**Background**

Heating and chilled-water plants throttle and shut DN150 lines from a central controller. Installers want one ready unit for this: an electrically actuated butterfly valve, clamped between two pipe flanges. It works in plant rooms and on roofs, in damp and dust, and may be briefly flooded.

**Goals**

- Follow a 4 to 20 mA command, report position, and signal both ends of travel.
- Shut against 16 bar, with water at -10 to 110 °C.
- Make the quarter turn in 15 to 30 s.
- Hold position when the supply fails, even on a vibrating pipe.
- Allow hand operation at any time with nothing to engage first. The handwheel stands still under power. It needs at most 200 N at the rim of a 200 mm wheel, and 20 turns.
- Show the position from both directions along the pipe.
- Let a fitter renew the seal on site with hand tools.

**Constraints**

- Pipe: EN 1092 PN16 flanges, eight M20 bolts on 240 mm; EN 558 series 20, 56 mm face to face; no loose gaskets. Shell test at 24 bar.
- The actuator is also sold alone, for valves needing up to 110 N m. Joint: ISO 5211 F07, four M8 on 70 mm, recess 55 x 3 mm, 17 mm square.
- Lagging 40 mm thick covers the 285 mm pipe flanges.
- At most 320 mm across the pipe, 260 mm along it and 470 mm above its centre line; at most 18 kg.
- 230 V supply, two M20 cable entries, IP67.
- Customers' handwheels have a 12 mm bore and a slot for a 4 mm cross pin.
- 3,000 a year, at a works cost near €400.
- The maker is a valve firm with its own turning, milling, gear cutting, sheet work, assembly and pressure testing. Foundries, forges, moulders, platers, heat treaters, electronics assemblers and bearing stockists supply it.

---

**What the water asks**

1. **Loads.** A disc of about 156 mm shut against 16 bar carries π/4 × 155.8² × 1.6 = 30.5 kN, half at each end of its stem. Friction in the stem bushes takes about 30.5 kN × 0.1 × 10 mm = 30 N m. With the rubber's grip I estimate 95 N m in all, still to be tested. I rate the actuator at 125 N m, which also covers the 110 N m for other valves.

**Sealing within 56 mm**

2. **A loose rubber seat.** Rubber vulcanised into the body cannot slip, but a fitter cannot renew it. So an EPDM seat folds into the body, and its channel wraps a tongue 44 mm wide. It is 59 mm wide when free. The pipe flanges squeeze it to 56 mm, so its faces are the gaskets. The disc's radius is 0.9 mm larger than the seat's, which presses the 8 mm of rubber by 11 %.

3. **One stem right through the disc.** Two stub stems would be shorter, but each needs its own fastening in the wet disc. The single stem drives through an 18 mm square hidden in the hub.
   - At the hub's lower mouth it bends under 15.25 kN × 20.8 mm = 317 N m, taken to the bush's middle. On 17.94 mm that is 560 N/mm². Aged 17-4PH yields near 860; annealed 304, near 200, would bend.
   - The lower bush sees 15.25 kN / (18 × 20) = 42 N/mm², light for a PTFE composite.
   - A steel retainer over the stem's circlip stops it from blowing out.

4. **Coated ductile iron for body and disc.** A stainless disc would need no coat, but the cost aim rules it out. The neck puts the joint 210 mm above the pipe's centre. Lagging reaches 142.5 + 40 = 182.5 mm, and the mounting screws' heads hang down to 194 mm.

**One gear train for motor, hand and holding**

5. **Ratio.** A 1,250 rpm motor needs about 2,000 : 1. Two spur stages of 17:63 give 13.7, leaving 144. One worm wheel of 144 teeth at module 1.5 would be 219 mm across. With its worm it takes about 240 of the 260 mm, and the hand still needs a clutch. A 36-tooth wheel and a planetary stage of 4 : 1 fit a 92 mm chamber. The whole is 1,978 : 1, so a quarter turn takes 494 / 1,250 min = 24 s.

6. **A differential in place of a clutch.** A clutch must be engaged, and its jaws can meet tip to tip. Here the motor's worm drives the sun and a hand worm holds the ring. The hand turns the ring while the motor's worm holds the sun. Either input moves the carrier, and the idle one stands still. By hand it takes 42 × 4/3 / 4 = 14 turns.

7. **Holding.** Both worms have lead angles under 5° (4.8° and 4.9°). Greased and shaken, that alone may creep, so the motor has a 40 N mm friction brake. At 125 N m a train wholly without friction would put 63 N mm on the motor; friction need only take what the brake does not.

8. **Thrust.** The motor worm carries 31.25 N m / 27.1 mm = 1.2 kN, taken both ways by one double-row bearing. The hand worm carries 93.75 N m / 42.2 mm = 2.2 kN. It turns rarely, so plain thrust faces do.

9. **Motor.** 40 W at 1,250 rpm is 0.305 N m, or 604 N m at the output without loss. So 125 N m needs an efficiency of 21 %, which a greased single-start worm train should exceed.

**Room for it above a lagged pipe**

10. **The motor lies across the pipe.** Turned along the pipe, the same layout measures 290 mm from cable glands to hand shaft, against 260. Upright above the gears, the motor ends at 210 + 93 + 105 = 408 mm; 35 mm of spur gears and 31 mm of indicator bring that to 474 against 470. Lying across, barrel and gear box take 182 of the 320 mm.

11. **Die-cast aluminium housing and covers.** Sand castings need cheaper tools, but thicker walls and more machining on each of 3,000 a year. Iron would add well over 2 kg, which the mass limit does not allow. Walls are near 4 mm. One core from the right forms the gear box, motor barrel and both worm tunnels.

**Knowing and showing the position**

12. **Switches before stops.** Cams on a shaft fixed in the carrier open a limit switch at each end. Stop screws catch the carrier's lug 1.9° later, about ten motor turns. Two more cams give the remote signals, 2° before the limits.

13. **Feedback.** Gears of 42 and 18 teeth turn a potentiometer 210° for the stroke. The positioner board compares it with the command. Its firmware is not in the model yet and must be written before release. As planned, it starts the motor only at switch-on or for a new command. It cuts the motor when the position matches, or when the disc turns less than 2° towards the command in 2 s, against 7.5° at rated speed. If the disc moves 2° with the motor off, a hand is at the wheel, and the motor stays off until the supply has been switched off and on again. A 4.4 W heater (230² / 12,000) keeps condensation down.

14. **Indicator.** A red drum on the same shaft fills two windows, facing both ways along the pipe, when the valve is shut. The drum is 40.8 mm across and the cover's hole 43 mm, so the cover lifts off for wiring with its dome still sealed.

**Making**

- Body and disc: sand cast with 2.5 mm of stock on the fits, drafted from one parting, machined, coated.
- Housing, covers, cams: die cast; drafted, with 0.5 mm on the housing's and covers' machined faces.
- Carrier: forged 42CrMo4, turned and broached, with chip room behind the square.
- Stem, shafts, pins, sleeve, worms: turned from bar. Worm threads run out into thinner shaft at both ends.
- Spur, sun and planet gears: 42CrMo4, hobbed and nitrided.
- Worm wheel (bronze) and ring gear (ductile iron): throated for line contact; their worm teeth are milled on five axes.
- Plates, deck, retainer: laser cut and drilled.
- Side gasket: die cut from NBR. Positioner board: from an electronics assembler.
- Seat: compression moulded. Spacer, drum, dome, hood, feedback gears: injection moulded.
- Bought: motor, bearing, bushes, seals, switches, potentiometer, capacitor, heater, terminals, glands, fasteners.

**Assembly**

1. Press the bushes into the body; fold in the seat; push in the disc.
2. Fit O-ring and washer, push the stem through, screw on the retainer.
3. Bolt the housing to the valve. Fit its bushes, then carrier, ring, planets, spacer, and sun with worm wheel.
4. Screw in the motor worm; fit motor, spur gears and side cover.
5. Screw in the hand worm; fit its sleeve, the stop screws and glands.
6. Fit deck, cams, switches, potentiometer and board; wire them; set cams and stops.
7. Fit the drum and top cover; test pressure and insulation.

**Check against the brief**

The model still lacks the hand worm's brake called for below, the positioner's firmware, an EPDM O-ring for the stem and the centring ring for actuators sold alone.

- Command: missed on a vibrating pipe, where the hand worm may creep. The firmware corrects that only at the next command, and after 2° it leaves the motor off until the supply has been switched off and on again. The brake called for below must cure this too. On a still pipe to be tested, with the firmware's cut at a stall.
- Position report, end signals: to be tested.
- Shutting at 16 bar, -10 to 110 °C: to be tested. The stem's O-ring is NBR, good for about 100 °C, and must first become EPDM.
- Stroke: met, 24 s at rated speed against 15 to 30 s.
- Torque: rated 125 N m against 110; to be tested.
- Holding without power: missed on a vibrating pipe, where the hand worm may creep, as only friction holds it; on a still one to be tested. Before release it needs a brake of 93.75 N m / 42 = 2.2 N m, which holds the ring even without friction. Between ring and sleeve the tunnel leaves 5.5 mm round the hand shaft, over some 50 mm of its length. A sprung lining for that space, its grip in grease and its wear have still to be worked out.
- Hand drive: 14 turns of the 20 allowed, met. Estimated 9 N m is 90 N at the rim, or 112 N with the 2.2 N m brake; to be tested. Hand operation at any time: to be tested. With the supply on, a positioner that only followed the command would drive the disc back. This one, with its motor at rest, leaves it off once the disc has moved 2° by hand; a turn of the wheel gives 90 / 14 = 6.4°, so a third of a turn is enough. A running motor must be cut first. Half a turn a second against it leaves 3.75 - 3.2 = 0.55° a second, or 1.1° in 2 s, which is under the firmware's 2°. Creep of 2° would stop the motor too.
- Nothing to engage: met. Wheel still under power: missed on a shaking pipe, for want of the same brake; on a still one to be tested.
- Indication both ways: met.
- Seal renewed with hand tools: met, with the valve out of the pipe and the actuator, retainer, stem and disc removed.
- Flanges, 56 mm, no loose gaskets: met. Four bolts have 2.5 mm all round in the ears; the others pass 6.5 mm outside the rim.
- 24 bar shell: about 20 N/mm² in the body's ring; to be tested.
- F07 joint, M20 entries, handwheel fit, 230 V: met with this valve. Sold alone, the actuator still needs a loose steel centring ring in its box, 54.7 mm across, 5 mm thick and with a 40 mm bore, as here the valve's retainer does that job.
- Lagging: met by 11 mm, but it must be cut back to draw the mounting screws.
- Size: met without a handwheel, 290 mm across (limit 320), 236 along (260), 419 above centre (470). A 200 mm wheel makes it 149 + 54 + 100 = 303 mm along, a miss if the limit counts the wheel. That stays open until the buyer has been asked.
- Mass: met, 16 kg against 18.
- IP67: to be tested.
- Cost: not costed; suppliers' prices and shop times must be added up against the €400 before release. The iron disc, die castings, laser-cut plates and stock bushes serve it. The five-axis gear teeth work against it; radial hobbing is the first saving to seek.

design.py (build123d, millimetres) builds the pieces and their assembly, and ends with product, the parts list, where each made piece names the folder of its shop programs. Its other words: bodies: what moves as one, the first standing still; joins: how the copies of a body hold; joints: a tree, each at 0 in the pose drawn; stops: copies that meet at the end of a range; couples: gears, screws, belts and cables; followers: pushed along until they touch; cables: drawn only; order: each copy with the way it comes from, and how far; show: about six seconds of the product at work; stands: false if it is held, hung or bolted down; mounted: what a wall, door or bench holds; planet: wheels on a carrier; yearly: how many are made in a year; spec: the ratings, loads, sizes and flows of such a product. Part 1 of 3:

FILE: design.py
"""Wafer butterfly valve DN150 PN16 with a modulating quarter-turn actuator."""
from functools import cache
from math import acos, asin, atan2, cos, degrees, dist, hypot, pi, radians, sin, tan

from build123d import *


POSE = 10
STOCK, SAND_STOCK, FORGE_STOCK = 0.5, 2.5, 1.2  # machined off die castings, sand castings and the forging
EDGE_BREAK = 0.3  # on the rims of the housing's and the body's machined faces; cut but not drawn
SHUT_OFF = tan(radians(3))  # slope of the faces along which a mould's halves shut on each other
PITCH = {2.5: 0.45, 3: 0.5, 4: 0.7, 5: 0.8, 6: 1, 8: 1.25, 20: 1.5, 32: 1.5}
X, Y, Z = Vector(1, 0, 0), Vector(0, 1, 0), Vector(0, 0, 1)


def polar(r, angle, centre=(0, 0)):
    return centre[0] + r * cos(radians(angle)), centre[1] + r * sin(radians(angle))


def steps(start, *lands, edge=0.5):
    """(radius, height) points of a shaft with chamfered ends, from lands of (diameter, end); a third number is the length of a cone before that land."""
    starts = [start] + [land[1] for land in lands]
    (r0, z0), *middle, (r1, z1) = [(d / 2, z) for (d, end, *cone), begin in zip(lands, starts) for z in (begin + sum(cone), end)]
    return [(0, z0), (r0 - edge, z0), (r0, z0 + edge), *middle, (r1, z1 - edge), (r1 - edge, z1), (0, z1)]


# Valve, from the middle of the bore; the pipe runs along y
FOOT, NECK_TOP = 135, 210
BODY_W, SEAT_W = 56, 59  # EN 558 series 20 over the iron; the pipe flanges squeeze the seat down to that
BODY_R, SEAT_R, BORE_R = 101, 96.5, 77
TONGUE_R, TONGUE_W = 85, 44  # the seat wraps round this tongue
BOLT_R, BOLT_ANGLE = 120, 22.5  # EN 1092 DN150 PN16
EAR_R, EAR_HOLE_R, EAR_T, EAR_ANGLES = 23.5, 12.5, 12, [a + way * BOLT_ANGLE for a in (90, 270) for way in (-1, 1)]
NECK_R, NECK_W, RIB_W, RIB_Y = 19, 46, 20, 22
TAG_W, TAG_H, TAG_Z, TAG_Y, LABEL_T = 27, 53, 147.5, 25, 0.5
TAG_PINS = [(x, z) for x in (-10.5, 10.5) for z in (-23.5, 23.5)]
TOP_W, TOP_T, SINK_D, SINK = 70, 15, 14, 9
F07, RECESS_D, RECESS, SQUARE, SQUARE_H = [polar(35, a) for a in range(45, 360, 90)], 55, 3, 17, 19  # ISO 5211 F07
SEAT_FLAT, SQUEEZE, HUB_SQUEEZE = 74, 0.9, 1.2  # edge and hubs press 11 % into the rubber
DISC_R, HUB_END, DISC_T, DISC_RIB_Z = BORE_R + SQUEEZE, SEAT_FLAT + HUB_SQUEEZE, 7, 25
STEM_D, STEM_BUSH_D, PIVOT_D, PIVOT_BUSH_D, BUSH_L = 22, 25, 18, 20, 20
HUB_R, HUB_WAIST = 18, (20, 14.5)  # the waist is deepest along the pipe, where it carries the shut disc's 30 kN
PIVOT_END, PIVOT_BUSH_Z, DRIVE_Z0, DRIVE_Z1 = -120, -106, 32, 58
CHIP_D, DISC_RELIEF, SOCKET_RELIEF = 22.5, 7, 3  # room for the chips behind both broached squares
SEAL_D, SEAL_Z, THRUST_D, THRUST_Z, THRUST_T = 27, 199.5, 32.5, 203.5, 2
RETAINER_T, RETAINER_SCREWS = 5, [(-20, 0), (20, 0)]
LEAD_IN, STEM_MARK = 5.5, (2, 1)  # 20 degree slopes ease the stem through its seals; a groove in its end lies along the disc
STEM_END, STEM_TOP, STEM_CLIP_Z = PIVOT_BUSH_Z - LEAD_IN - 1, NECK_TOP + SQUARE_H, THRUST_Z + THRUST_T
STEM_R, PIVOT_R = (STEM_D - 0.04) / 2, (PIVOT_D - 0.06) / 2
DISC_FLAT, TOP_FLAT, RUN_OUT_R = ((PIVOT_D - 0.04) / 2, DRIVE_Z1 + 2), ((SQUARE - 0.04) / 2, NECK_TOP + 2), 4  # from the axis, and where they run out
STEM = [(0, STEM_END), (PIVOT_R - 2, STEM_END), (PIVOT_R, STEM_END + LEAD_IN), (PIVOT_R, DRIVE_Z0 - LEAD_IN), (STEM_R, DRIVE_Z0),
        *steps(DRIVE_Z0, (2 * STEM_R, STEM_CLIP_Z), (21, STEM_CLIP_Z + 1.3), (2 * STEM_R, STEM_TOP), edge=1)[3:]]

# Actuator, from the middle of its mounting face
TUB_X, TUB_R, TUB_IN_R, TUB_Z, FLANGE_Z, JOINT_Z = 12, 82, 78, 57.5, 109, 121
FLANGE_HALF, FLANGE_BOW, CORNER = 86.5, 175, 66
COVER_SCREWS = [(x, y) for x in (-CORNER, CORNER) for y in (-CORNER, CORNER)]
COVER_SEAL_R, COVER_GROOVE = 82.25, (3.4, 1.9)
COVER_THREAD = (9.5, 11.1)  # tapped and drilled depth; blind, as these holes lie outside the seal
DRAIN_W, DRAIN_Y = 3, 48
COVER_R, COVER_STEP, COVER_SEAT, COVER_H = 83.5, 34, 26, 56
HOOD_R, HOOD_H, HOOD_FLANGE_R, HOOD_FLANGE, WINDOW_W, WINDOW_H = 25.5, 31, 37.5, 4, 27, 21.5
HOOD_SCREWS, DOME_SEAL_R, DOME_GROOVE = [polar(32, a) for a in range(45, 360, 90)], 24.5, (2.7, 1.5)
DRUM_R, DRUM_H, DRUM_T, DRUM_WALL, DRUM_BAND = (20, 20.4), 20, 2, 1.6, 8
DRUM_IN_R = (DRUM_R[1] - DRUM_WALL - DRUM_H * SHUT_OFF, DRUM_R[1] - DRUM_WALL)  # at the top and the foot
TICK_STEP, TICK_W, TICK_DEPTH, POINTER = 22.5, 0.6, 0.4, 4
DRUM_HOLE_R = 21.5  # the cover lifts off over the drum, with its dome still sealed
MOTOR_AT, BARREL_R, BARREL_X = (-95, 61), 49, -68  # (y, z), as for all that lies along x
PAD_Y, PAD_X, PAD_DRAFT, LABEL_W, LABEL_H, LABEL_X = -145.5, -61, 0.6, 70, 36, 23
BOX_TOP, BOX_LEAN, SERIAL_AT, SERIAL_SIZE = 115, Vector(-1, 0.025, 0.01), (85.5, -101), (11, 30)
BOX_X, FLOOR_X, BAND_X, JOINT_X, GASKET_GAP = 60, 65, 92, 100, 0.8
SIDE_X, SIDE_RIM, SIDE_H = JOINT_X + GASKET_GAP, 7.5, 13.5
SIDE_SCREWS = [(-139, 104.5), (-139, 17.5), (-53, 12.3), (-8.4, 55), (-9.2, 97.6), (-68, 108.2)]
SIDE_DOWELS = [(-116, 109.7), (-31, 32.5)]
GLAND_X, GLANDS = -80, [(-17.5, 87), (17.5, 87)]  # M20 x 1.5
SLEEVE_X0, SLEEVE_X1, CROSS_PIN_X, CROSS_PIN_ANGLE = 86, 160.5, 171, 25
SLEEVE = steps(SLEEVE_X0, (32, JOINT_X - 3), (29.6, JOINT_X), (38, 148.5), (27, SLEEVE_X1), edge=1)  # M32 x 1.5
SLEEVE_FLATS = (34, 12)  # across and long, for a spanner

# Gear train, 1978 : 1
SPUR_M, PINION_N, SPUR_N, SPUR_W = 0.8, 17, 63, 10
WORM_M, WORM_D, WORM_L, WHEEL_N, WHEEL_D, WHEEL_W, WORM_AT = 1.5, 17.8, 24, 36, 59, 14, (-36, 75)
HAND_M, HAND_D, HAND_L, HAND_N, RING_D, HAND_AT = 2, 23.5, 30, 42, 89, (54, 58)
PLANET_M, SUN_N, PLANET_N, RING_N, PLANET_W = 1.25, 18, 18, 54, 17.5
ORBIT, SPUR_CENTRES = PLANET_M * (SUN_N + PLANET_N) / 2, SPUR_M * (PINION_N + SPUR_N) / 2
PLANET_ANGLES = (0, 120, 240)
CARRIER_Z0, CARRIER_Z1, CARRIER_R, LUG_R, OUTPUT_D, SOCKET = 34.5, 45.5, 31, 38.5, 30, 19
STOP_X, STOP_GAP, STOP_BOSS_X, STOPS = -8, 1.25, -42, [(-34.5, 40), (34.5, 40)]
RING_Z0, RING_Z1, SPIGOT_D, CHAMBER_R = 51, 63, 79, 46
SPACER_FLOOR, SPACER_T = RING_Z1 + 0.5, 2.5  # keeps ring and planets 1.1 under the motor worm
RING_SPIGOT = (SPIGOT_D - 0.1, 5)
WHEEL_Z0, WHEEL_Z1, SPLINE_D, SUN_TOP = WORM_AT[1] - WHEEL_W / 2, WORM_AT[1] + WHEEL_W / 2, 22, 89.7
SUN = steps(CARRIER_Z1, (PLANET_M * (SUN_N + 2), WHEEL_Z0), (SPLINE_D, WHEEL_Z1), (21, WHEEL_Z1 + 1.3), (SPLINE_D, SUN_TOP))
BEARING_D, BEARING_W, WORM_BUSH_D, WORM_BUSH_L, WORM_BUSH_X = 28, 12, 14, 10, -48  # the bearing takes the thrust both ways, the bush none
BEARING_X = FLOOR_X - BEARING_W
DOWEL_HOLE, DOWEL_SLIP = 3.99, 4.05  # reamed for m6 pins
PLANET_PIN_D = 10
PLANET_PIN = steps(CARRIER_Z0, (PLANET_PIN_D + 0.03, CARRIER_Z1), (PLANET_PIN_D - 0.03, RING_Z1 - 0.5))  # press seat and journal
HAND_BUSH_X, HAND_BUSH_D, HAND_GROOVE, HAND_WASHER_T, HAND_FLOAT = -21, 16, (152, 154.7), 1.5, 0.4
HAND_GROOVE_D = 17.2  # the shaft's O-ring lies in the sleeve, so that it never passes through the bush
SEAL_SLOPE, HAND_LEAD_IN, SLEEVE_LEAD_IN = 20, 2.7, 1.2  # cones ease the shaft into its O-ring, and the sleeve's O-ring into the housing (ISO 3601-2)
SLEEVE_BUSH_X, SLEEVE_BUSH_L, SLEEVE_SEAL_D = 133, 15, 32.5
SLEEVE_BORES = [(14.2, SLEEVE_X1 - SLEEVE_X0 + 2), (HAND_BUSH_D, SLEEVE_BUSH_X + SLEEVE_BUSH_L + 1 - SLEEVE_X0),
                (HAND_BUSH_D + 0.5, SLEEVE_BUSH_X - 1 - SLEEVE_X0)]  # diameter and depth: for the shaft, the bush and its way in
SLOW_X, FAST_X, PINION_X, PINION_PIN_X = 75, 89.5, 81, 84.5
KEY_W, KEY_L, KEY_FLOOR, KEYWAY_TOP = 3, 8, 3.2, 6.4  # DIN 6885 on 10 mm
MOTOR_WORM = steps(WORM_BUSH_X, (11.97, -WORM_L / 2), (WORM_D + 2 * WORM_M, WORM_L / 2), (12, 24), (15, BEARING_X), (12.01, FLOOR_X), (11.5, FLOOR_X + 1.1),
                   (11.97, SLOW_X), (9.98, SLOW_X + SPUR_W), (9.6, SLOW_X + SPUR_W + 1.1), (9.98, 88))
MANUAL_WORM = steps(-31, (13.96, HAND_BUSH_X + 1 + HAND_FLOAT / 2), (18, -HAND_L / 2), (HAND_D + 2 * HAND_M, HAND_L / 2), (18, SLEEVE_X0 - HAND_WASHER_T - HAND_FLOAT / 2),
                    (13.96, SLEEVE_X1 - HAND_LEAD_IN), (12, 182.5, HAND_LEAD_IN))
IDLER_PINION = steps(66, (5.97, 70.2), (SPUR_M * (PINION_N + 2), FAST_X), (9.98, FAST_X + SPUR_W), (5.97, 103.5))
MOTOR_PINION = steps(PINION_X, (11, FAST_X - 0.5), (SPUR_M * (PINION_N + 2), FAST_X + SPUR_W + 0.5))
PLATE_T, PLATE_SCREWS = 4, [(-137, 88), (-137, 34), (-52, 87), (-19.5, 64)]
PLATE_DOWELS = [(-46, 60.3), (-26, 60.3)]
MOTOR_D, MOTOR_L, MOTOR_SCREWS = 80, 105, [polar(30, a, MOTOR_AT) for a in range(45, 360, 90)]

# Electrics
DECK_Z, DECK_T, DECK_SCREWS, LEAD_HOLE = 93, 3, [polar(52, a) for a in (30, 130, 270)], (-21, -64)
DECK_TOP = DECK_Z + DECK_T
LEAD_BOSS_D, LEAD_BOSS_Z0, LEAD_BOSS_Z1 = 12.5, 88, 102  # a flat boss on the motor barrel, where the hole for the leads starts
SHAFT_D, SHAFT_FLAT, SHAFT_TOP, FEEDBACK_Z, FEEDBACK_W = 9.97, 3.5, 198.5, 146, 4
CLIP_Z = FEEDBACK_Z + FEEDBACK_W + 0.2
CENTRE_SHAFT = steps(CARRIER_Z1 - 12, (8.04, CARRIER_Z1), (SHAFT_D, CLIP_Z), (9.6, CLIP_Z + 1.1), (SHAFT_D, SHAFT_TOP))
CAM_R, CAM_T, NOSE_R, NOSE_AT, CAM_ANGLES = 13, 6, 4, 12, (12, -100, 14, -102)  # the signals trip 2 degrees before the limits
SWITCH_AT, SWITCH_T, SWITCH_HOLES = Location((30.5, -13, DECK_TOP), (0, 0, 90)), 10.3, [(-11.1, 5.15), (11.1, -5.15)]  # V3 size
LEVER_HINGE, LEVER_SWING = (-11.5, 8.2, SWITCH_T / 2), 6.8
FEEDBACK_N, POT_N, POT_POST, POT_PLATE_T = 42, 18, 40, 2
POT_Y = -(FEEDBACK_N + POT_N) / 2
POT_D, POT_BUSH, POT_PEG = 22, 10, 9
STRIP_X, STRIP_POLES = -35, range(-32, 33, 8)  # live, neutral, three for the end contacts; earth, which screens these from command, common and position
STRIP_SCREWS = [(STRIP_X, STRIP_POLES[0] + 4), (STRIP_X, STRIP_POLES[-1] - 4)]
POT_POSTS = [(-15, POT_Y), (15, POT_Y), (STRIP_X, 49)]
BOARD_POST, BOARD_T, BOARD_POSTS = 50, 1.6, [(-15, 30), (-15, 63), (52, -8), (82, 7)]
TERMINALS = {"J1": ((44.5, -20.5), 0, 5.08), "J2": ((-17, 43), -90, 3.5), "J3": ((-17, 55), -90, 3.5)}  # first pole, angle, pitch
CAPACITOR_AT, EARTH_AT, HEATER_AT, HEATER_HOLES = (32, 50), (-21, -49), (40, -43), [(-7, -8), (7, 8)]


def bearing_of(a, b):
    return degrees(atan2(b[1] - a[1], b[0] - a[0]))


IDLER_AT = polar(SPUR_CENTRES, bearing_of(MOTOR_AT, WORM_AT) - degrees(acos(dist(MOTOR_AT, WORM_AT) / 2 / SPUR_CENTRES)), MOTOR_AT)
SWITCH_SCREWS = [tuple((SWITCH_AT * Pos(*p)).position)[:2] for p in SWITCH_HOLES]
HEATER_SCREWS = [(HEATER_AT[0] + x, HEATER_AT[1] + y) for x, y in HEATER_HOLES]
DECK_THREADS = {2.5: STRIP_SCREWS + HEATER_SCREWS, 3: SWITCH_SCREWS + POT_POSTS + BOARD_POSTS + [CAPACITOR_AT]}
DECK_POSTS = DECK_SCREWS + [EARTH_AT]  # the earth screw passes through the deck into the housing
TUB_AXIS = Axis((TUB_X, 0, 0), Z)


def along_x(at):
    return Axis((0, *at), X)


def outline(*points):
    """A face through (u, v) points; a third number rounds that corner."""
    with BuildSketch() as sketch:
        turning = sum(a[0] * b[1] - b[0] * a[1] for a, b in zip(points, points[1:] + points[:1]))
        Polygon(*[p[:2] for p in points][::1 if turning > 0 else -1], align=None)
        for u, v, r in (p for p in points if len(p) == 3):
            fillet(sketch.vertices().sort_by_distance((u, v, 0))[0], r)
    return sketch.sketch


def turn(profile, axis=Axis.Z, mode=Mode.ADD):
    """Revolves (radius, height) points about the axis."""
    across = Y if axis.direction == X else X
    with BuildSketch(Plane(axis.position, across, across.cross(axis.direction))) as section:
        add(outline(*profile))
    return revolve(section.sketch, axis, mode=mode)


def prism(face, plane, amount, taper=0, mode=Mode.ADD):
    """Extrudes the face from the plane; its walls lean in by the taper."""
    solids = extrude(plane * face, amount, mode=Mode.PRIVATE).solids()
    is_wall = lambda f: abs(f.normal_at().dot(plane.z_dir)) < 0.5
    return add([s.draft(s.faces().filter_by(is_wall), plane, taper * amount / abs(amount)) if taper else s for s in solids], mode=mode).solids()[0]


def drill(places, way, d, depth, mode=Mode.SUBTRACT):
    with Locations(*[Plane(p, z_dir=way) for p in places]):
        Cylinder(d / 2, depth, align=(Align.CENTER, Align.CENTER, Align.MIN), mode=mode)


def tap(places, way, m, depth, drilled=None):
    """A thread, with its core hole two pitches deeper unless said."""
    drill(places, way, m, depth)
    drill(places, way, m - PITCH[m], drilled or depth + 2 * PITCH[m])


def block(x, y, z, mode=Mode.ADD):
    with Locations((sum(x) / 2, sum(y) / 2, sum(z) / 2)):
        Box(x[1] - x[0], y[1] - y[0], z[1] - z[0], mode=mode)


def lead(module, worm_d):
    return pi * module / cos(asin(module / worm_d))


def teeth(module, count, backlash, tip=1, root=1.25):
    """Section of a 20 degree involute gear, with a tooth on +x."""
    r, pressure = module * count / 2, radians(20)
    base, low, high = r * cos(pressure), r - root * module, r + tip * module
    involute = lambda radius: tan(a := acos(min(base / radius, 1))) - a
    half = lambda radius: degrees(pi / 2 / count - backlash / 2 / r + involute(r) - involute(radius))
    flank = [max(base, low) + (high - max(base, low)) * (k / 4) ** 1.5 for k in range(5)]
    tooth = [Edge.make_spline([Vector(polar(f, way * half(f))) for f in flank]) for way in (-1, 1)]
    tooth += [Edge.make_line(polar(low, way * half(low)), polar(base, way * half(low))) for way in (-1, 1) if base > low]
    tooth += [Edge.make_circle(high, Plane.XY, -half(high), half(high)), Edge.make_circle(low, Plane.XY, half(low), 360 / count - half(low))]
    return Face(Wire.combine([edge.rotate(Axis.Z, 360 * k / count) for k in range(count) for edge in tooth], 1e-5)[0])


def worm_centres(module, count, worm_d):
    return lead(module, worm_d) * count / 2 / pi + worm_d / 2


def tooth_gap(module, count, worm_d, h):
    """What the worm's thread sweeps out of its wheel, that far above the middle plane; there the thread acts as a rack."""
    centres, worm_r, advance, slope = worm_centres(module, count, worm_d), worm_d / 2, lead(module, worm_d) / 2 / pi, tan(radians(20))
    root, tip = [((worm_r + depth * module) ** 2 - h * h) ** 0.5 for depth in (1.25, 1)]

    def touch(u, way):
        r = hypot(u, h)
        rack = way * (pi * advance / 2 + 0.05 * module - (r - worm_r) * slope) + advance * atan2(h, u)
        contact = (u - worm_r) / (way * slope * u / r + advance * h / r ** 2)
        return Vector(centres - u, contact, h).rotate(Axis.Z, degrees((rack - contact) / (centres - worm_r)))

    a, b = [[touch(tip + (worm_r - 1.7 * module - tip) * k / 5, way) for k in range(6)] for way in (-1, 1)]
    floor = [Vector(*polar(centres - root, degrees(atan2(p.Y, p.X))), h) for p in (b[0], a[0])]
    with BuildLine(mode=Mode.PRIVATE) as gap:
        Spline(a)
        Line(a[-1], b[-1])
        Spline(b[::-1])
        Polyline(b[0], *floor, a[0])
    return gap.wire()


def throated_wheel(module, count, worm_d, outside, low, high):
    """Wraps round a single-start, right-handed worm in the plane z = 0, and so touches it along lines; a tooth is on +x."""
    gap = Solid.make_loft([tooth_gap(module, count, worm_d, (low - 0.2) * k / 3) for k in range(3, -4, -1)])
    with BuildPart() as wheel:
        drill([(0, 0, low)], Z, outside, high - low, Mode.ADD)
        Torus(worm_centres(module, count, worm_d), worm_d / 2 - module, mode=Mode.SUBTRACT)
        with PolarLocations(0, count, 180 / count):
            add(gap, mode=Mode.SUBTRACT)
    return wheel.part


def worm_groove(module, worm_d, length):
    """Cuts a right-handed thread with 20 degree flanks."""
    pitch, r = lead(module, worm_d), worm_d / 2
    corners = [(r + h * module, side * (pitch / 4 + h * module * tan(radians(20)))) for h, side in ((-1.25, -1), (1.2, -1), (1.2, 1), (-1.25, 1))]
    one_turn = Solid.sweep(Plane.XZ * outline(*corners).face(), Edge.make_helix(pitch, pitch, r), is_frenet=True)
    count = int(length / 2 / pitch) + 1
    for k in range(-count, count):
        add(Pos(0, 0, k * pitch) * one_turn, mode=Mode.SUBTRACT)


def square(across, corners):
    """A square whose corners are rounded off to that diameter."""
    return (Rectangle(across, across, mode=Mode.PRIVATE) & Circle(corners / 2, mode=Mode.PRIVATE)).face()


DISC_SOCKET, OUTPUT_SOCKET = square(PIVOT_D + 0.02, STEM_D), square(SQUARE + 0.02, STEM_D + 0.3)


def body_casting():
    face, front = BODY_W / 2 + SAND_STOCK, Plane.XZ
    ear = polar(BOLT_R, 90 - BOLT_ANGLE)
    with BuildPart() as body:
        with BuildSketch(front) as ears:
            with GridLocations(2 * ear[0], 2 * ear[1], 2, 2):
                Circle(EAR_R)
            Rectangle(2 * ear[0], 2 * (ear[1] + EAR_R - 2))
            x, z = polar(EAR_R - 0.01, -BOLT_ANGLE, ear)
            add(outline((x, z), (-x, z), (-30, 0), (-x, -z), (x, -z), (30, 0)))
            fillet(ears.vertices().filter_by(lambda v: abs(v.Y) > BOLT_R), 20)
        extrude(amount=EAR_T / 2, taper=3)
        fillet(body.edges().group_by(Axis.Y)[0].filter_by(lambda e: abs(e.center().Z) > 1), 1.5)
        turn([(0, 0), (BODY_R + 2.5, 0), (BODY_R + 2.2, -7), (BODY_R + 0.6, -8.5), (BODY_R, -face), (0, -face)], Axis.Y)
        turn([(0, 2 - FOOT), (NECK_R, 3 - FOOT, 2), (NECK_R, NECK_TOP - 5), (0, NECK_TOP - 5)])
        for width, reach, end in ((NECK_W, 9, (-FOOT, 3.5)), (RIB_W, RIB_Y, (1.5 - FOOT, 7))):
            rib = prism(outline((-width / 2, *end), (width / 2, *end), (width / 2, NECK_TOP - 4), (-width / 2, NECK_TOP - 4)), front, reach, 1.5, Mode.PRIVATE)
            add(rib.fillet(2, rib.edges().group_by(Axis.Y)[0]))
        with BuildSketch(front.offset(8)):
            with Locations((0, TAG_Z)):
                RectangleRounded(TAG_W + 2, TAG_H + 2, 4)
        extrude(amount=TAG_Y + 1.5 - 8, taper=1.5)
        with BuildPart():  # top flange
            with BuildSketch(front):
                with Locations((0, NECK_TOP - TOP_T)):
                    Rectangle(TOP_W + 1, TOP_T + SAND_STOCK + 0.5, align=(Align.CENTER, Align.MIN))
            extrude(amount=TOP_W / 2, taper=1.2)
            fillet(edges().group_by(Axis.Y)[0].filter_by(Axis.Z), 10)
        with BuildSketch(front):  # ear holes run out into the rim, for smaller bolt circles
            for a in EAR_ANGLES:
                with BuildLine():
                    wide = CenterArc(polar(BOLT_R, a), EAR_HOLE_R, a - 103, 206)
                    narrow = CenterArc(polar(BOLT_R - 11, a), 10, a + 103, 154)
                    Line(wide @ 1, narrow @ 0)
                    Line(narrow @ 1, wide @ 0)
                make_face()
        extrude(amount=face + 1, taper=-1.5, mode=Mode.SUBTRACT)
        turn([(0, 1), (TONGUE_R - SAND_STOCK - 1, 1), (TONGUE_R - SAND_STOCK, -face), (0, -face)], Axis.Y, Mode.SUBTRACT)
        split(bisect_by=front)
        mirror(about=front)
    return body.part


def make_body():
    with BuildPart() as body:
        add(body_casting())
        for side in (-1, 1):
            drill([(0, side * BODY_W / 2, 0)], side * Y, 2 * BODY_R + 10, 5)
            drill([(0, side * TONGUE_W / 2, 0)], side * Y, 2 * SEAT_R, 10)
        drill([(0, -BODY_W, 0)], Y, 2 * TONGUE_R, 2 * BODY_W)
        drill([(0, -TAG_Y, TAG_Z)], -Y, 70, 5)
        drill([(x, -TAG_Y, TAG_Z + z) for x, z in TAG_PINS], Y, 2, 6)
        top = [(0, 0, NECK_TOP)]
        drill(top, Z, 2 * TOP_W, 5)
        for d, z in ((RECESS_D, NECK_TOP - RECESS), (THRUST_D, THRUST_Z), (SEAL_D, SEAL_Z), (STEM_BUSH_D, 0), (PIVOT_BUSH_D, PIVOT_END)):
            drill(top, -Z, d, NECK_TOP - z)
        turn([(0, PIVOT_END), (PIVOT_BUSH_D / 2, PIVOT_END), (0, PIVOT_END - 0.3 * PIVOT_BUSH_D)], mode=Mode.SUBTRACT)
        drill([(*p, NECK_TOP) for p in F07], -Z, 9, TOP_T)
        drill([(*p, NECK_TOP - TOP_T) for p in F07], Z, SINK_D, SINK)
        tap([(*p, NECK_TOP - RECESS) for p in RETAINER_SCREWS], -Z, 4, 8.5)
    return body.part


def make_seat():
    face, tongue = SEAT_W / 2, TONGUE_W / 2  # the crowned faces leave the squeezed rubber room at both edges
    half = [(BORE_R, 9), (BORE_R + 1.5, 14), (BORE_R + 1.5, face - 6), (BORE_R + 2, face - 1, 2), (TONGUE_R, face, 6), (SEAT_R - 7, face, 6),
            (SEAT_R, face - 3.5), (SEAT_R, tongue), (TONGUE_R, tongue)]
    with BuildPart() as seat:
        turn(half + [(r, -y, *round_) for r, y, *round_ in half[::-1]], Axis.Y)
        for way, stem in ((Z, STEM_D), (-Z, PIVOT_D)):
            turn([(0, SEAT_FLAT), (22, SEAT_FLAT), (24, SEAT_FLAT + 6), (0, SEAT_FLAT + 6)], Axis((0, 0, 0), way))
            drill([(0, 0, 0)], way, stem - 2 * SQUEEZE, SEAT_R)
    return seat.part


def disc_casting():
    rim, end = DISC_R + SAND_STOCK, HUB_END + SAND_STOCK
    with BuildPart() as disc:
        for z, radii in ((-end, (HUB_R, HUB_R)), (0, HUB_WAIST), (end, (HUB_R, HUB_R))):
            with BuildSketch(Plane.XY.offset(z)):
                Ellipse(*radii, rotation=90)
        loft()
        turn([(0, 7.5), (91, 1), (91, -1), (0, -7.5)], Axis.Y)
        Box(2 * BODY_R, BODY_W, 2 * end, mode=Mode.INTERSECT)
        fillet(disc.edges().filter_by(lambda e: 1 < abs(e.center().X) < HUB_R and abs(e.center().Z) < end - 5), 4)
        half = [(DISC_R - 9.5, 2), (DISC_R - 5, DISC_T / 2), (rim, DISC_T / 2)]
        turn(half + [(r, -y) for r, y in half[::-1]], Axis.Y)
        turn([(0, 25), (rim - 2, 25), (rim, 0), (rim - 2, -25), (0, -25)], Axis.Y, Mode.INTERSECT)
        for way in (Z, -Z):
            turn([(0, end - 1), (HUB_R - 0.5, end - 1), (HUB_R - 0.5, end), (0, end + 1)], Axis((0, 0, 0), way))
        for z in (-DISC_RIB_Z, DISC_RIB_Z):
            for x, high, thick in ((-60, 2.5, 1.5), (0, 17, 5), (60, 2.5, 1.5)):
                with BuildSketch(Plane.YZ.offset(x)):
                    with Locations((0, z)):
                        Ellipse(high, thick)
            loft(ruled=True)
    return disc.part


def make_disc():
    with BuildPart() as disc:
        add(disc_casting())
        Sphere(DISC_R, rotation=(0, 0, 90), mode=Mode.INTERSECT)
        Box(2 * BODY_R, BODY_W, 2 * HUB_END, mode=Mode.INTERSECT)
        drill([(0, 0, HUB_END)], -Z, PIVOT_D, 2 * HUB_END)
        drill([(0, 0, DRIVE_Z1)], Z, STEM_D, HUB_END)
        drill([(0, 0, DRIVE_Z0)], -Z, CHIP_D, DISC_RELIEF)
        prism(DISC_SOCKET, Plane.XY.offset(DRIVE_Z0), DRIVE_Z1 - DRIVE_Z0, mode=Mode.SUBTRACT)
    return disc.part


def make_stem():
    with BuildPart() as stem:
        turn(STEM)
        (x, z), (top_x, top_z) = DISC_FLAT, TOP_FLAT
        for flat in (outline((x, 0), (x, z, RUN_OUT_R), (x + 4, z + 2 * LEAD_IN), (x + 4, 0)),
                     outline((top_x, STEM_TOP), (top_x, top_z - RUN_OUT_R, RUN_OUT_R), (STEM_D, top_z - RUN_OUT_R), (STEM_D, STEM_TOP))):
            for a in range(0, 360, 90):
                prism(flat, Plane.XZ.rotated((0, 0, a)).offset(-STEM_R), STEM_D, mode=Mode.SUBTRACT)
        with Locations((0, 0, STEM_TOP)):
            Box(STEM_D, STEM_MARK[0], 2 * STEM_MARK[1], mode=Mode.SUBTRACT)
    return stem.part


def make_stem_retainer():
    with BuildPart() as retainer:  # also the F07 spigot
        drill([(0, 0, 0)], Z, RECESS_D - 0.3, RETAINER_T, Mode.ADD)
        Hole(STEM_D / 2 + 0.25)
        with Locations(*[(*p, RETAINER_T) for p in RETAINER_SCREWS]):
            CounterSinkHole(2.25, 4.5, counter_sink_angle=90)
    return retainer.part


def make_neck_plate():
    with BuildPart() as plate:
        with BuildSketch():
            RectangleRounded(TAG_W, TAG_H, 3)
            with Locations(*TAG_PINS):
                Circle(1.15, mode=Mode.SUBTRACT)
        extrude(amount=LABEL_T)
    return plate.part


def make_rating_plate():
    with BuildPart() as plate:
        with BuildSketch():
            RectangleRounded(LABEL_W, LABEL_H, 1.5)
        extrude(amount=LABEL_T)
    return plate.part


def make_serial_plate():
    with BuildPart() as plate:
        with BuildSketch():
            RectangleRounded(*SERIAL_SIZE, 1.5)
        extrude(amount=LABEL_T)
    return plate.part


def flange_outline(inset=0):
    """The top joint: a square with bowed sides."""
    with BuildSketch() as flange:
        Rectangle(4 * CORNER, 4 * CORNER)
        for a in range(0, 360, 90):
            with Locations(Location(polar(FLANGE_BOW - FLANGE_HALF, a), a)):
                Circle(FLANGE_BOW - inset, mode=Mode.INTERSECT)
        fillet(flange.vertices(), 7 - inset)
    return flange.sketch


def box_outline(inset=0):
    """The spur gear box, seen along x; its front steps in behind the joint's band."""
    front, low, high = -149 + inset, 7 + inset, BOX_TOP - inset
    return outline((front, 20, 2), (-136, low, 2), (-50, low, 4), (-3, 52, 4), (-4, 101, 4), (-20, 109, 4), (-84, high, 4), (-136, high, 2), (front, 102, 2))


def box_opening(wall, lobe, lobes=SIDE_SCREWS + SIDE_DOWELS):
    with BuildSketch() as opening:
        add(box_outline())
        offset(amount=-wall)
        with Locations(*lobes):
            Circle(lobe, mode=Mode.SUBTRACT)
        fillet(opening.vertices(), 1)
    return opening.sketch


def corner_pockets(bosses=False, width=4 * CORNER):
    """Cored out of the top joint's corners, outside the seal"""
    with BuildSketch() as pockets:
        for a in (45, 135):
            Rectangle(4 * CORNER, width, a)
        add(flange_outline(2), mode=Mode.INTERSECT)
        Circle(COVER_SEAL_R + 2.7, mode=Mode.SUBTRACT)
        if bosses:
            with Locations(*COVER_SCREWS):
                Circle(5.8, mode=Mode.SUBTRACT)
        fillet(pockets.vertices().filter_by(lambda v: bosses or Vector(v).length < 96), 1)
        if bosses:  # these face up, and drain to the sides
            with GridLocations(2 * TUB_IN_R, 2 * DRAIN_Y, 2, 2):
                Rectangle(8, DRAIN_W)
    return pockets.sketch


@cache
def side_core():
    """The rooms that open to the right: gear box, motor barrel and both worm tunnels."""
    mouth, bush = JOINT_X + STOCK, WORM_BUSH_X + WORM_BUSH_L
    with BuildPart() as core:
        prism(box_opening(4.5, 3.8), Plane.YZ.offset(mouth), FLOOR_X - JOINT_X, 1)
        turn([(0, BARREL_X + 4), (BARREL_R - 5.2, BARREL_X + 4, 5), (BARREL_R - 4, FLOOR_X + 1), (0, FLOOR_X + 1)], along_x(MOTOR_AT))
        turn([(0, 28), (2.5, 28), (7, FLOOR_X + 1), (0, FLOOR_X + 1)], along_x((-74.5, 99.5)))  # thins the saddle
        turn([(0, WORM_BUSH_X - 3.5), (6.3, WORM_BUSH_X - 3.5, 1), (6.5, bush), (11.7, bush), (12.7, FLOOR_X + 1), (0, FLOOR_X + 1)], along_x(WORM_AT))
        turn([(0, -33), (7, -33), (7.3, HAND_BUSH_X + STOCK), (13.1, HAND_BUSH_X + STOCK), (14.2, mouth), (0, mouth)], along_x(HAND_AT))
        for p in PLATE_SCREWS:
            turn([(0, FLOOR_X - 10), (1.4, FLOOR_X - 10), (1.9, FLOOR_X + 1), (0, FLOOR_X + 1)], along_x(p))
    return core.part


def left_cores():
    with BuildPart() as cores:
        for p in GLANDS:
            turn([(0, GLAND_X - 1), (8.8, GLAND_X - 1), (8.3, -58), (0, -58)], along_x(p))
        with BuildSketch(Plane((GLAND_X, WORM_AT[0], 62.5), Y, X)):  # thins the foot of the worm's boss
            SlotOverall(20, 6)
        extrude(amount=39, taper=1)
    return cores.solids()


@cache
def housing_casting():
    mouth, deck, sole, (my, mz) = JOINT_X + STOCK, DECK_Z + STOCK, TUB_Z + 0.5, MOTOR_AT
    with BuildPart() as box:
        for inset, x in ((0, BAND_X), (1, BOX_X - 1)):
            extrude(Plane.YZ.offset(mouth) * box_outline(inset), mouth - x, BOX_LEAN.normalized())
        prism(outline((0, 0), (BOX_X + 1, 0), (BOX_X, TUB_Z), (BOX_X + 1, JOINT_Z), (0, JOINT_Z)), Plane.XZ, 160, mode=Mode.SUBTRACT)
    with BuildPart() as housing:
        prism(Pos(TUB_X, 0) * flange_outline(), Plane.XY.offset(FLANGE_Z), JOINT_Z + STOCK - FLANGE_Z, 1)
        prism(Pos(TUB_X, 0) * flange_outline(), Plane.XY.offset(FLANGE_Z), -2, 30)
        turn([(TUB_R - 5, FLANGE_Z - 2), (105, FLANGE_Z - 0.5), (105, FLANGE_Z - 3), (TUB_R - 5, FLANGE_Z - 3)], TUB_AXIS, Mode.SUBTRACT)
        with BuildSketch(Plane.XY.offset(DECK_Z)):  # saddle on the barrel
            add(Pos(TUB_X, 0) * flange_outline())
            add(outline((-20, -72), (-20, -76), (-50, -77), (-50, -90), (BOX_X + 2, -90), (BOX_X + 2, -55)), mode=Mode.INTERSECT)
        extrude(amount=FLANGE_Z - DECK_Z)
        turn([(0, TUB_Z - 3), (TUB_R, TUB_Z, 5), (TUB_R + 0.5, FLANGE_Z), (0, FLANGE_Z)], TUB_AXIS)
        turn([(0, sole - 0.5), (TUB_IN_R - 1, sole + 2.5, 2), (TUB_IN_R + 0.8, JOINT_Z + 1), (0, JOINT_Z + 1)], TUB_AXIS, Mode.SUBTRACT)
        add(box.part)
        turn([(0, BARREL_X), (BARREL_R - 1.2, BARREL_X, 8), (BARREL_R, BOX_X + 2), (0, BOX_X + 2)], along_x(MOTOR_AT))
        pad = prism(outline((PAD_Y, mz - 20.5), (my - 30, mz - 20.5), (my - 30, mz + 20.5), (PAD_Y, mz + 20.5)), Plane.YZ.offset(BOX_X + 2), PAD_X - BOX_X - 2, PAD_DRAFT, Mode.PRIVATE)
        add(pad.fillet(4, pad.edges().group_by(Axis.X)[0].filter_by(Axis.Y)))
        for p, x in zip(PLATE_SCREWS, (47, 47, 51.5, 51.5)):
            turn([(0, x), (5, x, 1.5), (5.3, BOX_X + 2), (0, BOX_X + 2)], along_x(p))
        prism(outline((51, -22), (BOX_X + 2, -22), (BOX_X + 2, -13.8), (51, -13.8, 1.5)), Plane.XY.offset(sole), 11.5, 2)  # foot of the last boss
        turn([(0, -STOCK), (43, -STOCK), (43.8, 42, 3), (CHAMBER_R + 4, 48, 3), (CHAMBER_R + 4.5, mz), (CHAMBER_R + 3.8, deck), (0, deck)])
        with BuildPart():  # motor worm's tunnel; its end is slim, to let the front cable by
            turn([(0, -60), (13, -60), (13.3, -43), (15.4, -42), (16.5, BOX_X + 2), (0, BOX_X + 2)], along_x(WORM_AT))
            block((-60, BOX_X + 2), (-50, -15), (sole, WORM_AT[1]))
            prism(outline((-60, -55), (FLOOR_X, -55), (FLOOR_X, -19.3), (-42.5, -20.4), (-43.5, -22.3), (-55, -22.5), (-55, -33), (-60, -33)),
                  Plane.XY.offset(sole), DECK_Z - sole, 1, Mode.INTERSECT)
            prism(outline((-70, -40), (-50, -40), (-50, -23), (-70, -23)), Plane.XY.offset(sole), 10.5, 1)
            drill([(TUB_X, 0, 0)], Z, 2 * TUB_IN_R + 1, JOINT_Z, Mode.INTERSECT)
        turn([(0, -39), (11.5, -38.5, 3), (12, -25, 1.5), (17.7, -24.5, 3), (19.5, 50), (19, mouth), (0, mouth)], along_x(HAND_AT))
        for p in DECK_POSTS:
            turn([(0, sole), (4.7, sole), (4.2, deck), (0, deck)], Axis((*p, 0), Z))
        turn([(0, LEAD_BOSS_Z0), (LEAD_BOSS_D / 2 + 0.4, LEAD_BOSS_Z0), (LEAD_BOSS_D / 2, LEAD_BOSS_Z1), (0, LEAD_BOSS_Z1)], Axis((*LEAD_HOLE, 0), Z))
        for p in STOPS:
            turn([(0, STOP_BOSS_X - STOCK), (7.5, STOP_BOSS_X - STOCK), (8, -8), (0, -8)], along_x(p))
        with BuildPart():  # cable entries
            for p in GLANDS:
                turn([(0, GLAND_X - STOCK), (15, GLAND_X - STOCK), (15.5, -56), (0, -56)], along_x(p))
            drill([(TUB_X, 0, 0)], Z, 2 * TUB_IN_R + 2, JOINT_Z)
        add(left_cores(), mode=Mode.SUBTRACT)
        with BuildPart(mode=Mode.SUBTRACT):  # gear chamber, round the output's boss and the F07 bosses
            boss = CARRIER_Z0 - 2 + STOCK
            turn([(0, boss), (21.5, boss), (22.3, 6.5, 1.5), (38.4, 6.5, 1.5), (39.1, RING_Z0 + STOCK), (CHAMBER_R - 0.7, RING_Z0 + STOCK), (CHAMBER_R, deck + 1), (0, deck + 1)])
            with BuildSketch():
                with PolarLocations(31, 4, 45):
                    Rectangle(30, 5)
            extrude(amount=20, taper=2, mode=Mode.SUBTRACT)
            for p in F07:
                turn([(0, 0), (8, 0), (7.2, 24, 1.5), (0, 24)], Axis((*p, 0), Z), Mode.SUBTRACT)
        turn([(0, -1), (26.9, -1), (26.7, RECESS - STOCK), (14.5, RECESS - STOCK), (14.6, 5.5), (15.8, 5.5), (16.6, CARRIER_Z0), (0, CARRIER_Z0)], mode=Mode.SUBTRACT)
        for p in F07:
            turn([(0, -1), (3, -1), (2.6, 18), (0, 18)], Axis((*p, 0), Z), Mode.SUBTRACT)
        for p in STOPS:
            turn([(0, STOP_BOSS_X - 1), (3, STOP_BOSS_X - 1), (2.6, -26), (0, -26)], along_x(p), Mode.SUBTRACT)
        prism(corner_pockets(True), Plane((TUB_X, 0, JOINT_Z + STOCK), z_dir=-Z), 9.5, 2, Mode.SUBTRACT)
        for x, y in COVER_SCREWS:
            turn([(0, FLANGE_Z + 1), (1.8, FLANGE_Z + 1), (2.3, JOINT_Z + 1), (0, JOINT_Z + 1)], Axis((TUB_X + x, y, 0), Z), Mode.SUBTRACT)
        add(side_core(), mode=Mode.SUBTRACT)
    return housing.part


OUTPUT_BORES = [(44, CARRIER_Z0 - 2), (34, 5), (OUTPUT_D + 0.4, 0), (SPIGOT_D, CARRIER_Z0 - 2), (2 * CHAMBER_R - 2, RING_Z0)]  # diameter, floor
WORM_BORES = [(BEARING_D, BEARING_X), (WORM_BUSH_D, WORM_BUSH_X - 1)]
HAND_BORES = [(SLEEVE_SEAL_D, JOINT_X - 3), (30.5, SLEEVE_X0 - 6), (32, SLEEVE_X0 - 3), (29, HAND_BUSH_X), (HAND_BUSH_D, -34)]


def make_housing():
    with BuildPart() as housing:
        add(housing_casting())
        block((GLAND_X, JOINT_X), (-160, 100), (0, JOINT_Z), Mode.INTERSECT)
        drill([(0, 0, 0)], Z, RECESS_D, RECESS)
        tap([(*p, 0) for p in F07], Z, 8, 16)
        for d, z in OUTPUT_BORES:
            drill([(0, 0, z)], Z, d, RING_Z0 + 2 - z)
        drill([(0, 0, DECK_Z)], Z, 2 * CHAMBER_R + 9, 1)
        drill([(*p, DECK_Z) for p in DECK_POSTS], Z, 10.5, 1)
        tap([(*p, DECK_Z) for p in DECK_POSTS], -Z, 4, 10.5)
        tap([(TUB_X + x, y, JOINT_Z) for x, y in COVER_SCREWS], -Z, 6, *COVER_THREAD)
        drill([(*LEAD_HOLE, JOINT_Z)], -Z, 8, 36)
        with BuildSketch(Plane((TUB_X, 0, JOINT_Z))):
            Circle(COVER_SEAL_R + COVER_GROOVE[0] / 2)
            Circle(COVER_SEAL_R - COVER_GROOVE[0] / 2, mode=Mode.SUBTRACT)
        extrude(amount=-COVER_GROOVE[1], mode=Mode.SUBTRACT)
        prism(plate_outline(0.5), Plane.YZ.offset(FLOOR_X), 1, mode=Mode.SUBTRACT)
        for at, bores, mouth in ((WORM_AT, WORM_BORES, FLOOR_X + 1), (HAND_AT, HAND_BORES, JOINT_X)):
            for d, x in bores:
                drill([(x, *at)], X, d, mouth - x)
        r, x = SLEEVE_SEAL_D / 2, JOINT_X - SLEEVE_LEAD_IN
        turn([(0, x), (r, x), (r + SLEEVE_LEAD_IN * tan(radians(SEAL_SLOPE)), JOINT_X), (0, JOINT_X)], along_x(HAND_AT), Mode.SUBTRACT)
        tap([(FLOOR_X, *p) for p in PLATE_SCREWS], -X, 5, 9.5)
        tap([(JOINT_X, *p) for p in SIDE_SCREWS], -X, 4, 12.5)
        drill([(JOINT_X, *p) for p in SIDE_DOWELS] + [(FLOOR_X, *p) for p in PLATE_DOWELS], -X, DOWEL_HOLE, 7)
        drill([(GLAND_X, *p) for p in GLANDS], X, 18.5, 22)
        drill([(GLAND_X, *p) for p in GLANDS], X, 20, 12)
        drill([(STOP_BOSS_X, *p) for p in STOPS], -X, 16, 1)
        tap([(STOP_BOSS_X, *p) for p in STOPS], X, 8, 34)
    return housing.part


def top_cover_casting():
    indicator = Axis((-TUB_X, 0, 0), Z)
    with BuildPart() as cover:
        with BuildSketch(Plane.XY.offset(-STOCK)):
            for a in (45, 135):
                Rectangle(4 * CORNER, 25, a)
        extrude(amount=COVER_STEP + STOCK, taper=1.5)  # corner posts
        drill([(0, 0, -STOCK)], Z, 4 * CORNER, 10 + STOCK, Mode.ADD)
        prism(flange_outline(), Plane.XY.offset(-STOCK), COVER_H, 1, Mode.INTERSECT)
        with BuildSketch(Plane.XY.offset(COVER_SEAT)):
            with GridLocations(2 * CORNER + 8, 2 * CORNER + 8, 2, 2):
                RectangleRounded(20, 20, 6)
        extrude(amount=10, taper=-3, mode=Mode.SUBTRACT)
        turn([(0, -STOCK), (COVER_R + 0.3, -STOCK), (COVER_R - 0.3, COVER_STEP), (COVER_R - 1.7, COVER_STEP + 1), (COVER_R - 2.3, COVER_H - 4, 8), (50, COVER_H - 2.5), (0, COVER_H - 2.5)])
        turn([(0, COVER_H - 5), (36.5, COVER_H - 5), (36, COVER_H + STOCK), (0, COVER_H + STOCK)], indicator)
        turn([(0, -1), (COVER_R - 4, -1), (COVER_R - 5.5, COVER_H - 7.5, 5), (50, COVER_H - 5.5), (0, COVER_H - 5.5)], mode=Mode.SUBTRACT)
        turn([(0, COVER_H - 6), (DRUM_HOLE_R + 0.3, COVER_H - 6), (DRUM_HOLE_R, COVER_H + STOCK), (0, COVER_H + STOCK)], indicator, Mode.SUBTRACT)
        for x, y in HOOD_SCREWS:
            turn([(0, COVER_H - 11.5), (3.6, COVER_H - 11.5, 1), (4, COVER_H - 4), (0, COVER_H - 4)], Axis((x - TUB_X, y, 0), Z))
        prism(corner_pockets(), Plane.XY.offset(-STOCK), 7, 2, Mode.SUBTRACT)
        prism(corner_pockets(width=18), Plane.XY.offset(-STOCK), COVER_SEAT - 3.5, 1.7, Mode.SUBTRACT)
        for a in [corner + way * 4 for corner in range(45, 360, 90) for way in (-1, 1)]:
            turn([(0, COVER_SEAT - 4), (1.8, COVER_SEAT - 4), (1.3, COVER_STEP - 4), (0, COVER_STEP - 4)], Axis((*polar(87.6, a), 0), Z), Mode.SUBTRACT)
        for p in COVER_SCREWS:
            turn([(0, COVER_SEAT - 7), (3.6, COVER_SEAT - 7), (3.3, COVER_SEAT + 1), (0, COVER_SEAT + 1)], Axis((*p, 0), Z), Mode.SUBTRACT)
    return cover.part


def make_top_cover():
    with BuildPart() as cover:
        add(top_cover_casting())
        drill([(0, 0, 0)], Z, 4 * CORNER, COVER_H, Mode.INTERSECT)
        tap([(x - TUB_X, y, COVER_H) for x, y in HOOD_SCREWS], -Z, 3, 7)
        with BuildSketch(Plane((-TUB_X, 0, COVER_H))):
            Circle(DOME_SEAL_R + DOME_GROOVE[0] / 2)
            Circle(DOME_SEAL_R - DOME_GROOVE[0] / 2, mode=Mode.SUBTRACT)
        extrude(amount=-DOME_GROOVE[1], mode=Mode.SUBTRACT)
    return cover.part


def side_cover_casting():
    joint = Plane.XY.offset(-STOCK)
    with BuildPart() as cover:
        prism(box_outline(), joint, SIDE_RIM + STOCK, 2)
        prism(box_opening(4.5, 5.5, SIDE_SCREWS), Plane.XY.offset(SIDE_RIM), SIDE_H - SIDE_RIM, 3)
        fillet(cover.edges().group_by(Axis.Z)[-1], 0.6)
        prism(box_opening(9, 9, SIDE_SCREWS), joint, SIDE_H - 3 + STOCK, 3, Mode.SUBTRACT)
        fillet(cover.edges().filter_by_position(Axis.Z, SIDE_H - 3.1, SIDE_H - 2.9), 0.4)
        turn([(0, -STOCK), (7, -STOCK), (7.6, SIDE_H - 2), (0, SIDE_H - 2)], Axis((*IDLER_AT, 0), Z))
        turn([(0, -1), (3.5, -1), (3.2, 7.5), (0, 7.5)], Axis((*IDLER_AT, 0), Z), Mode.SUBTRACT)
    return cover.part


def make_side_cover():
    with BuildPart() as cover:
        add(side_cover_casting())
        split(bisect_by=Plane.XY)
        drill([(*p, 0) for p in SIDE_SCREWS], Z, 4.5, SIDE_H)
        drill([(*p, 0) for p in SIDE_DOWELS], Z, DOWEL_SLIP, 6)
        drill([(*IDLER_AT, 0)], Z, 8, 8)
    return cover.part


def make_side_gasket():
    with BuildPart() as gasket:
        with BuildSketch():
            add(box_outline())
            add(box_opening(4.5, 5.2), mode=Mode.SUBTRACT)
        extrude(amount=1)
        drill([(*p, 0) for p in SIDE_SCREWS + SIDE_DOWELS], Z, 4.3, 1)
    return gasket.part


def plate_outline(more=0):
    with BuildSketch() as plate:
        add(outline((-142.5, 28.5, 5.5), (-62, 28.5, 6), (-12, 62, 5.5), (-21, 93.5, 6), (-142.5, 93.5, 5.5)))
        if more:
            offset(amount=more)
    return plate.sketch


def make_motor_plate():
    with BuildPart() as plate:
        prism(plate_outline(), Plane.XY, PLATE_T)
        for places, d in ((PLATE_SCREWS, 5.5), (PLATE_DOWELS, DOWEL_SLIP), ([MOTOR_AT], 24), ([WORM_AT], 22), ([IDLER_AT], 8)):
            drill([(*p, 0) for p in places], Z, d, PLATE_T)
        with Locations(*[(*p, PLATE_T) for p in MOTOR_SCREWS]):
            CounterSinkHole(2.25, 4.5, counter_sink_angle=90)
    return plate.part


def pinion_teeth(start, end):
    with BuildSketch(Plane.XY.offset(start)) as gaps:
        Circle(SPUR_M * PINION_N)
        add(teeth(SPUR_M, PINION_N, 0.08), mode=Mode.SUBTRACT)
    extrude(gaps.sketch, end - start, mode=Mode.SUBTRACT)


def keyseat(z):
    with BuildSketch(Plane((KEY_FLOOR, 0, z), Z, X)) as seat:
        SlotOverall(KEY_L, KEY_W)
    extrude(seat.sketch, KEY_W, mode=Mode.SUBTRACT)


def make_motor_pinion():
    with BuildPart() as pinion:
        turn(MOTOR_PINION)
        pinion_teeth(PINION_X, JOINT_X + 1)
        drill([(0, 0, PINION_X)], Z, 6, 30)
        drill([(-10, 0, PINION_PIN_X)], X, 2, 20)
    return pinion.part


def make_idler_pinion():
    with BuildPart() as pinion:
        turn(IDLER_PINION)
        pinion_teeth(FLOOR_X, JOINT_X)
        keyseat(FAST_X + SPUR_W / 2)
    return pinion.part


def make_spur_wheel():
    with BuildPart() as wheel:
        prism(teeth(SPUR_M, SPUR_N, 0.08), Plane.XY, SPUR_W)
        Hole(5)
        block((0, KEYWAY_TOP), (-KEY_W / 2, KEY_W / 2), (0, SPUR_W), Mode.SUBTRACT)
    return wheel.part


def make_motor_worm():
    with BuildPart() as worm:
        turn(MOTOR_WORM)
        worm_groove(WORM_M, WORM_D, WORM_L)
        keyseat(SLOW_X + SPUR_W / 2)
    return worm.part


def make_manual_worm():
    with BuildPart() as worm:
        turn(MANUAL_WORM)
        worm_groove(HAND_M, HAND_D, HAND_L)
        drill([(*polar(-10, CROSS_PIN_ANGLE), CROSS_PIN_X)], Vector(polar(1, CROSS_PIN_ANGLE)), 4, 20)
    return worm.part


def wheel_spline():
    """Fits the sun's teeth where their tips are turned down."""
    return teeth(PLANET_M, SUN_N, 0.04, tip=-0.18, root=0.8)


def ring_bore():
    return Rot(0, 0, 180 / RING_N) * teeth(PLANET_M, RING_N, -0.1, tip=1.25, root=0.75)


def make_worm_wheel():
    with BuildPart() as wheel:
        add(Pos(0, 0, WORM_AT[1]) * throated_wheel(WORM_M, WHEEL_N, WORM_D, WHEEL_D, -WHEEL_W / 2, WHEEL_W / 2))
        prism(wheel_spline(), Plane.XY, SUN_TOP, mode=Mode.SUBTRACT)
    return wheel.part


def make_sun_gear():
    with BuildPart() as sun:
        turn(SUN)
        prism(teeth(PLANET_M, SUN_N, 0.1, tip=1.1), Plane.XY, DECK_Z, mode=Mode.INTERSECT)
        drill([(0, 0, 0)], Z, 12, DECK_Z)
    return sun.part


def make_planet_gear():
    with BuildPart() as planet:
        prism(teeth(PLANET_M, PLANET_N, 0.1), Plane.XY, PLANET_W)
        Hole(6)
    return planet.part


def make_planet_pin():
    with BuildPart() as pin:
        turn(PLANET_PIN)
    return pin.part


def make_ring_gear():
    with BuildPart() as ring:
        add(Pos(0, 0, HAND_AT[1]) * throated_wheel(HAND_M, HAND_N, HAND_D, RING_D, RING_Z0 - HAND_AT[1], RING_Z1 - HAND_AT[1]))
        drill([(0, 0, RING_Z0)], -Z, *RING_SPIGOT, Mode.ADD)
        prism(ring_bore(), Plane.XY, DECK_Z, mode=Mode.SUBTRACT)
    return ring.part

def carrier_outline(more=0):
    """As with the valve shut: one face of the lug is at a stop screw, the other a quarter turn from the second."""
    with BuildSketch() as plate:
        Circle(LUG_R + more)
        with Locations((STOP_X - more, more - STOP_X)):
            Rectangle(2 * LUG_R, 2 * LUG_R, align=(Align.MIN, Align.MAX), mode=Mode.INTERSECT)
        Circle(CARRIER_R + more)
        fillet(plate.vertices().filter_by(lambda v: more or Vector(v).length < CARRIER_R + 0.1), 3 if more else 2.1)
    return plate.sketch


def carrier_forging():
    parting, half, r = Plane.XY.offset((CARRIER_Z0 + CARRIER_Z1) / 2), (CARRIER_Z1 - CARRIER_Z0) / 2 + FORGE_STOCK, OUTPUT_D / 2 + FORGE_STOCK
    with BuildPart() as forging:
        prism(carrier_outline(FORGE_STOCK + 0.8), parting, half, 7)
        mirror(about=parting)
        turn([(0, RECESS - FORGE_STOCK), (r, RECESS - FORGE_STOCK, 2), (r + 3.3, CARRIER_Z0 - FORGE_STOCK, 4), (r + 10, CARRIER_Z0 - FORGE_STOCK), (0, CARRIER_Z1)])
    return forging.part
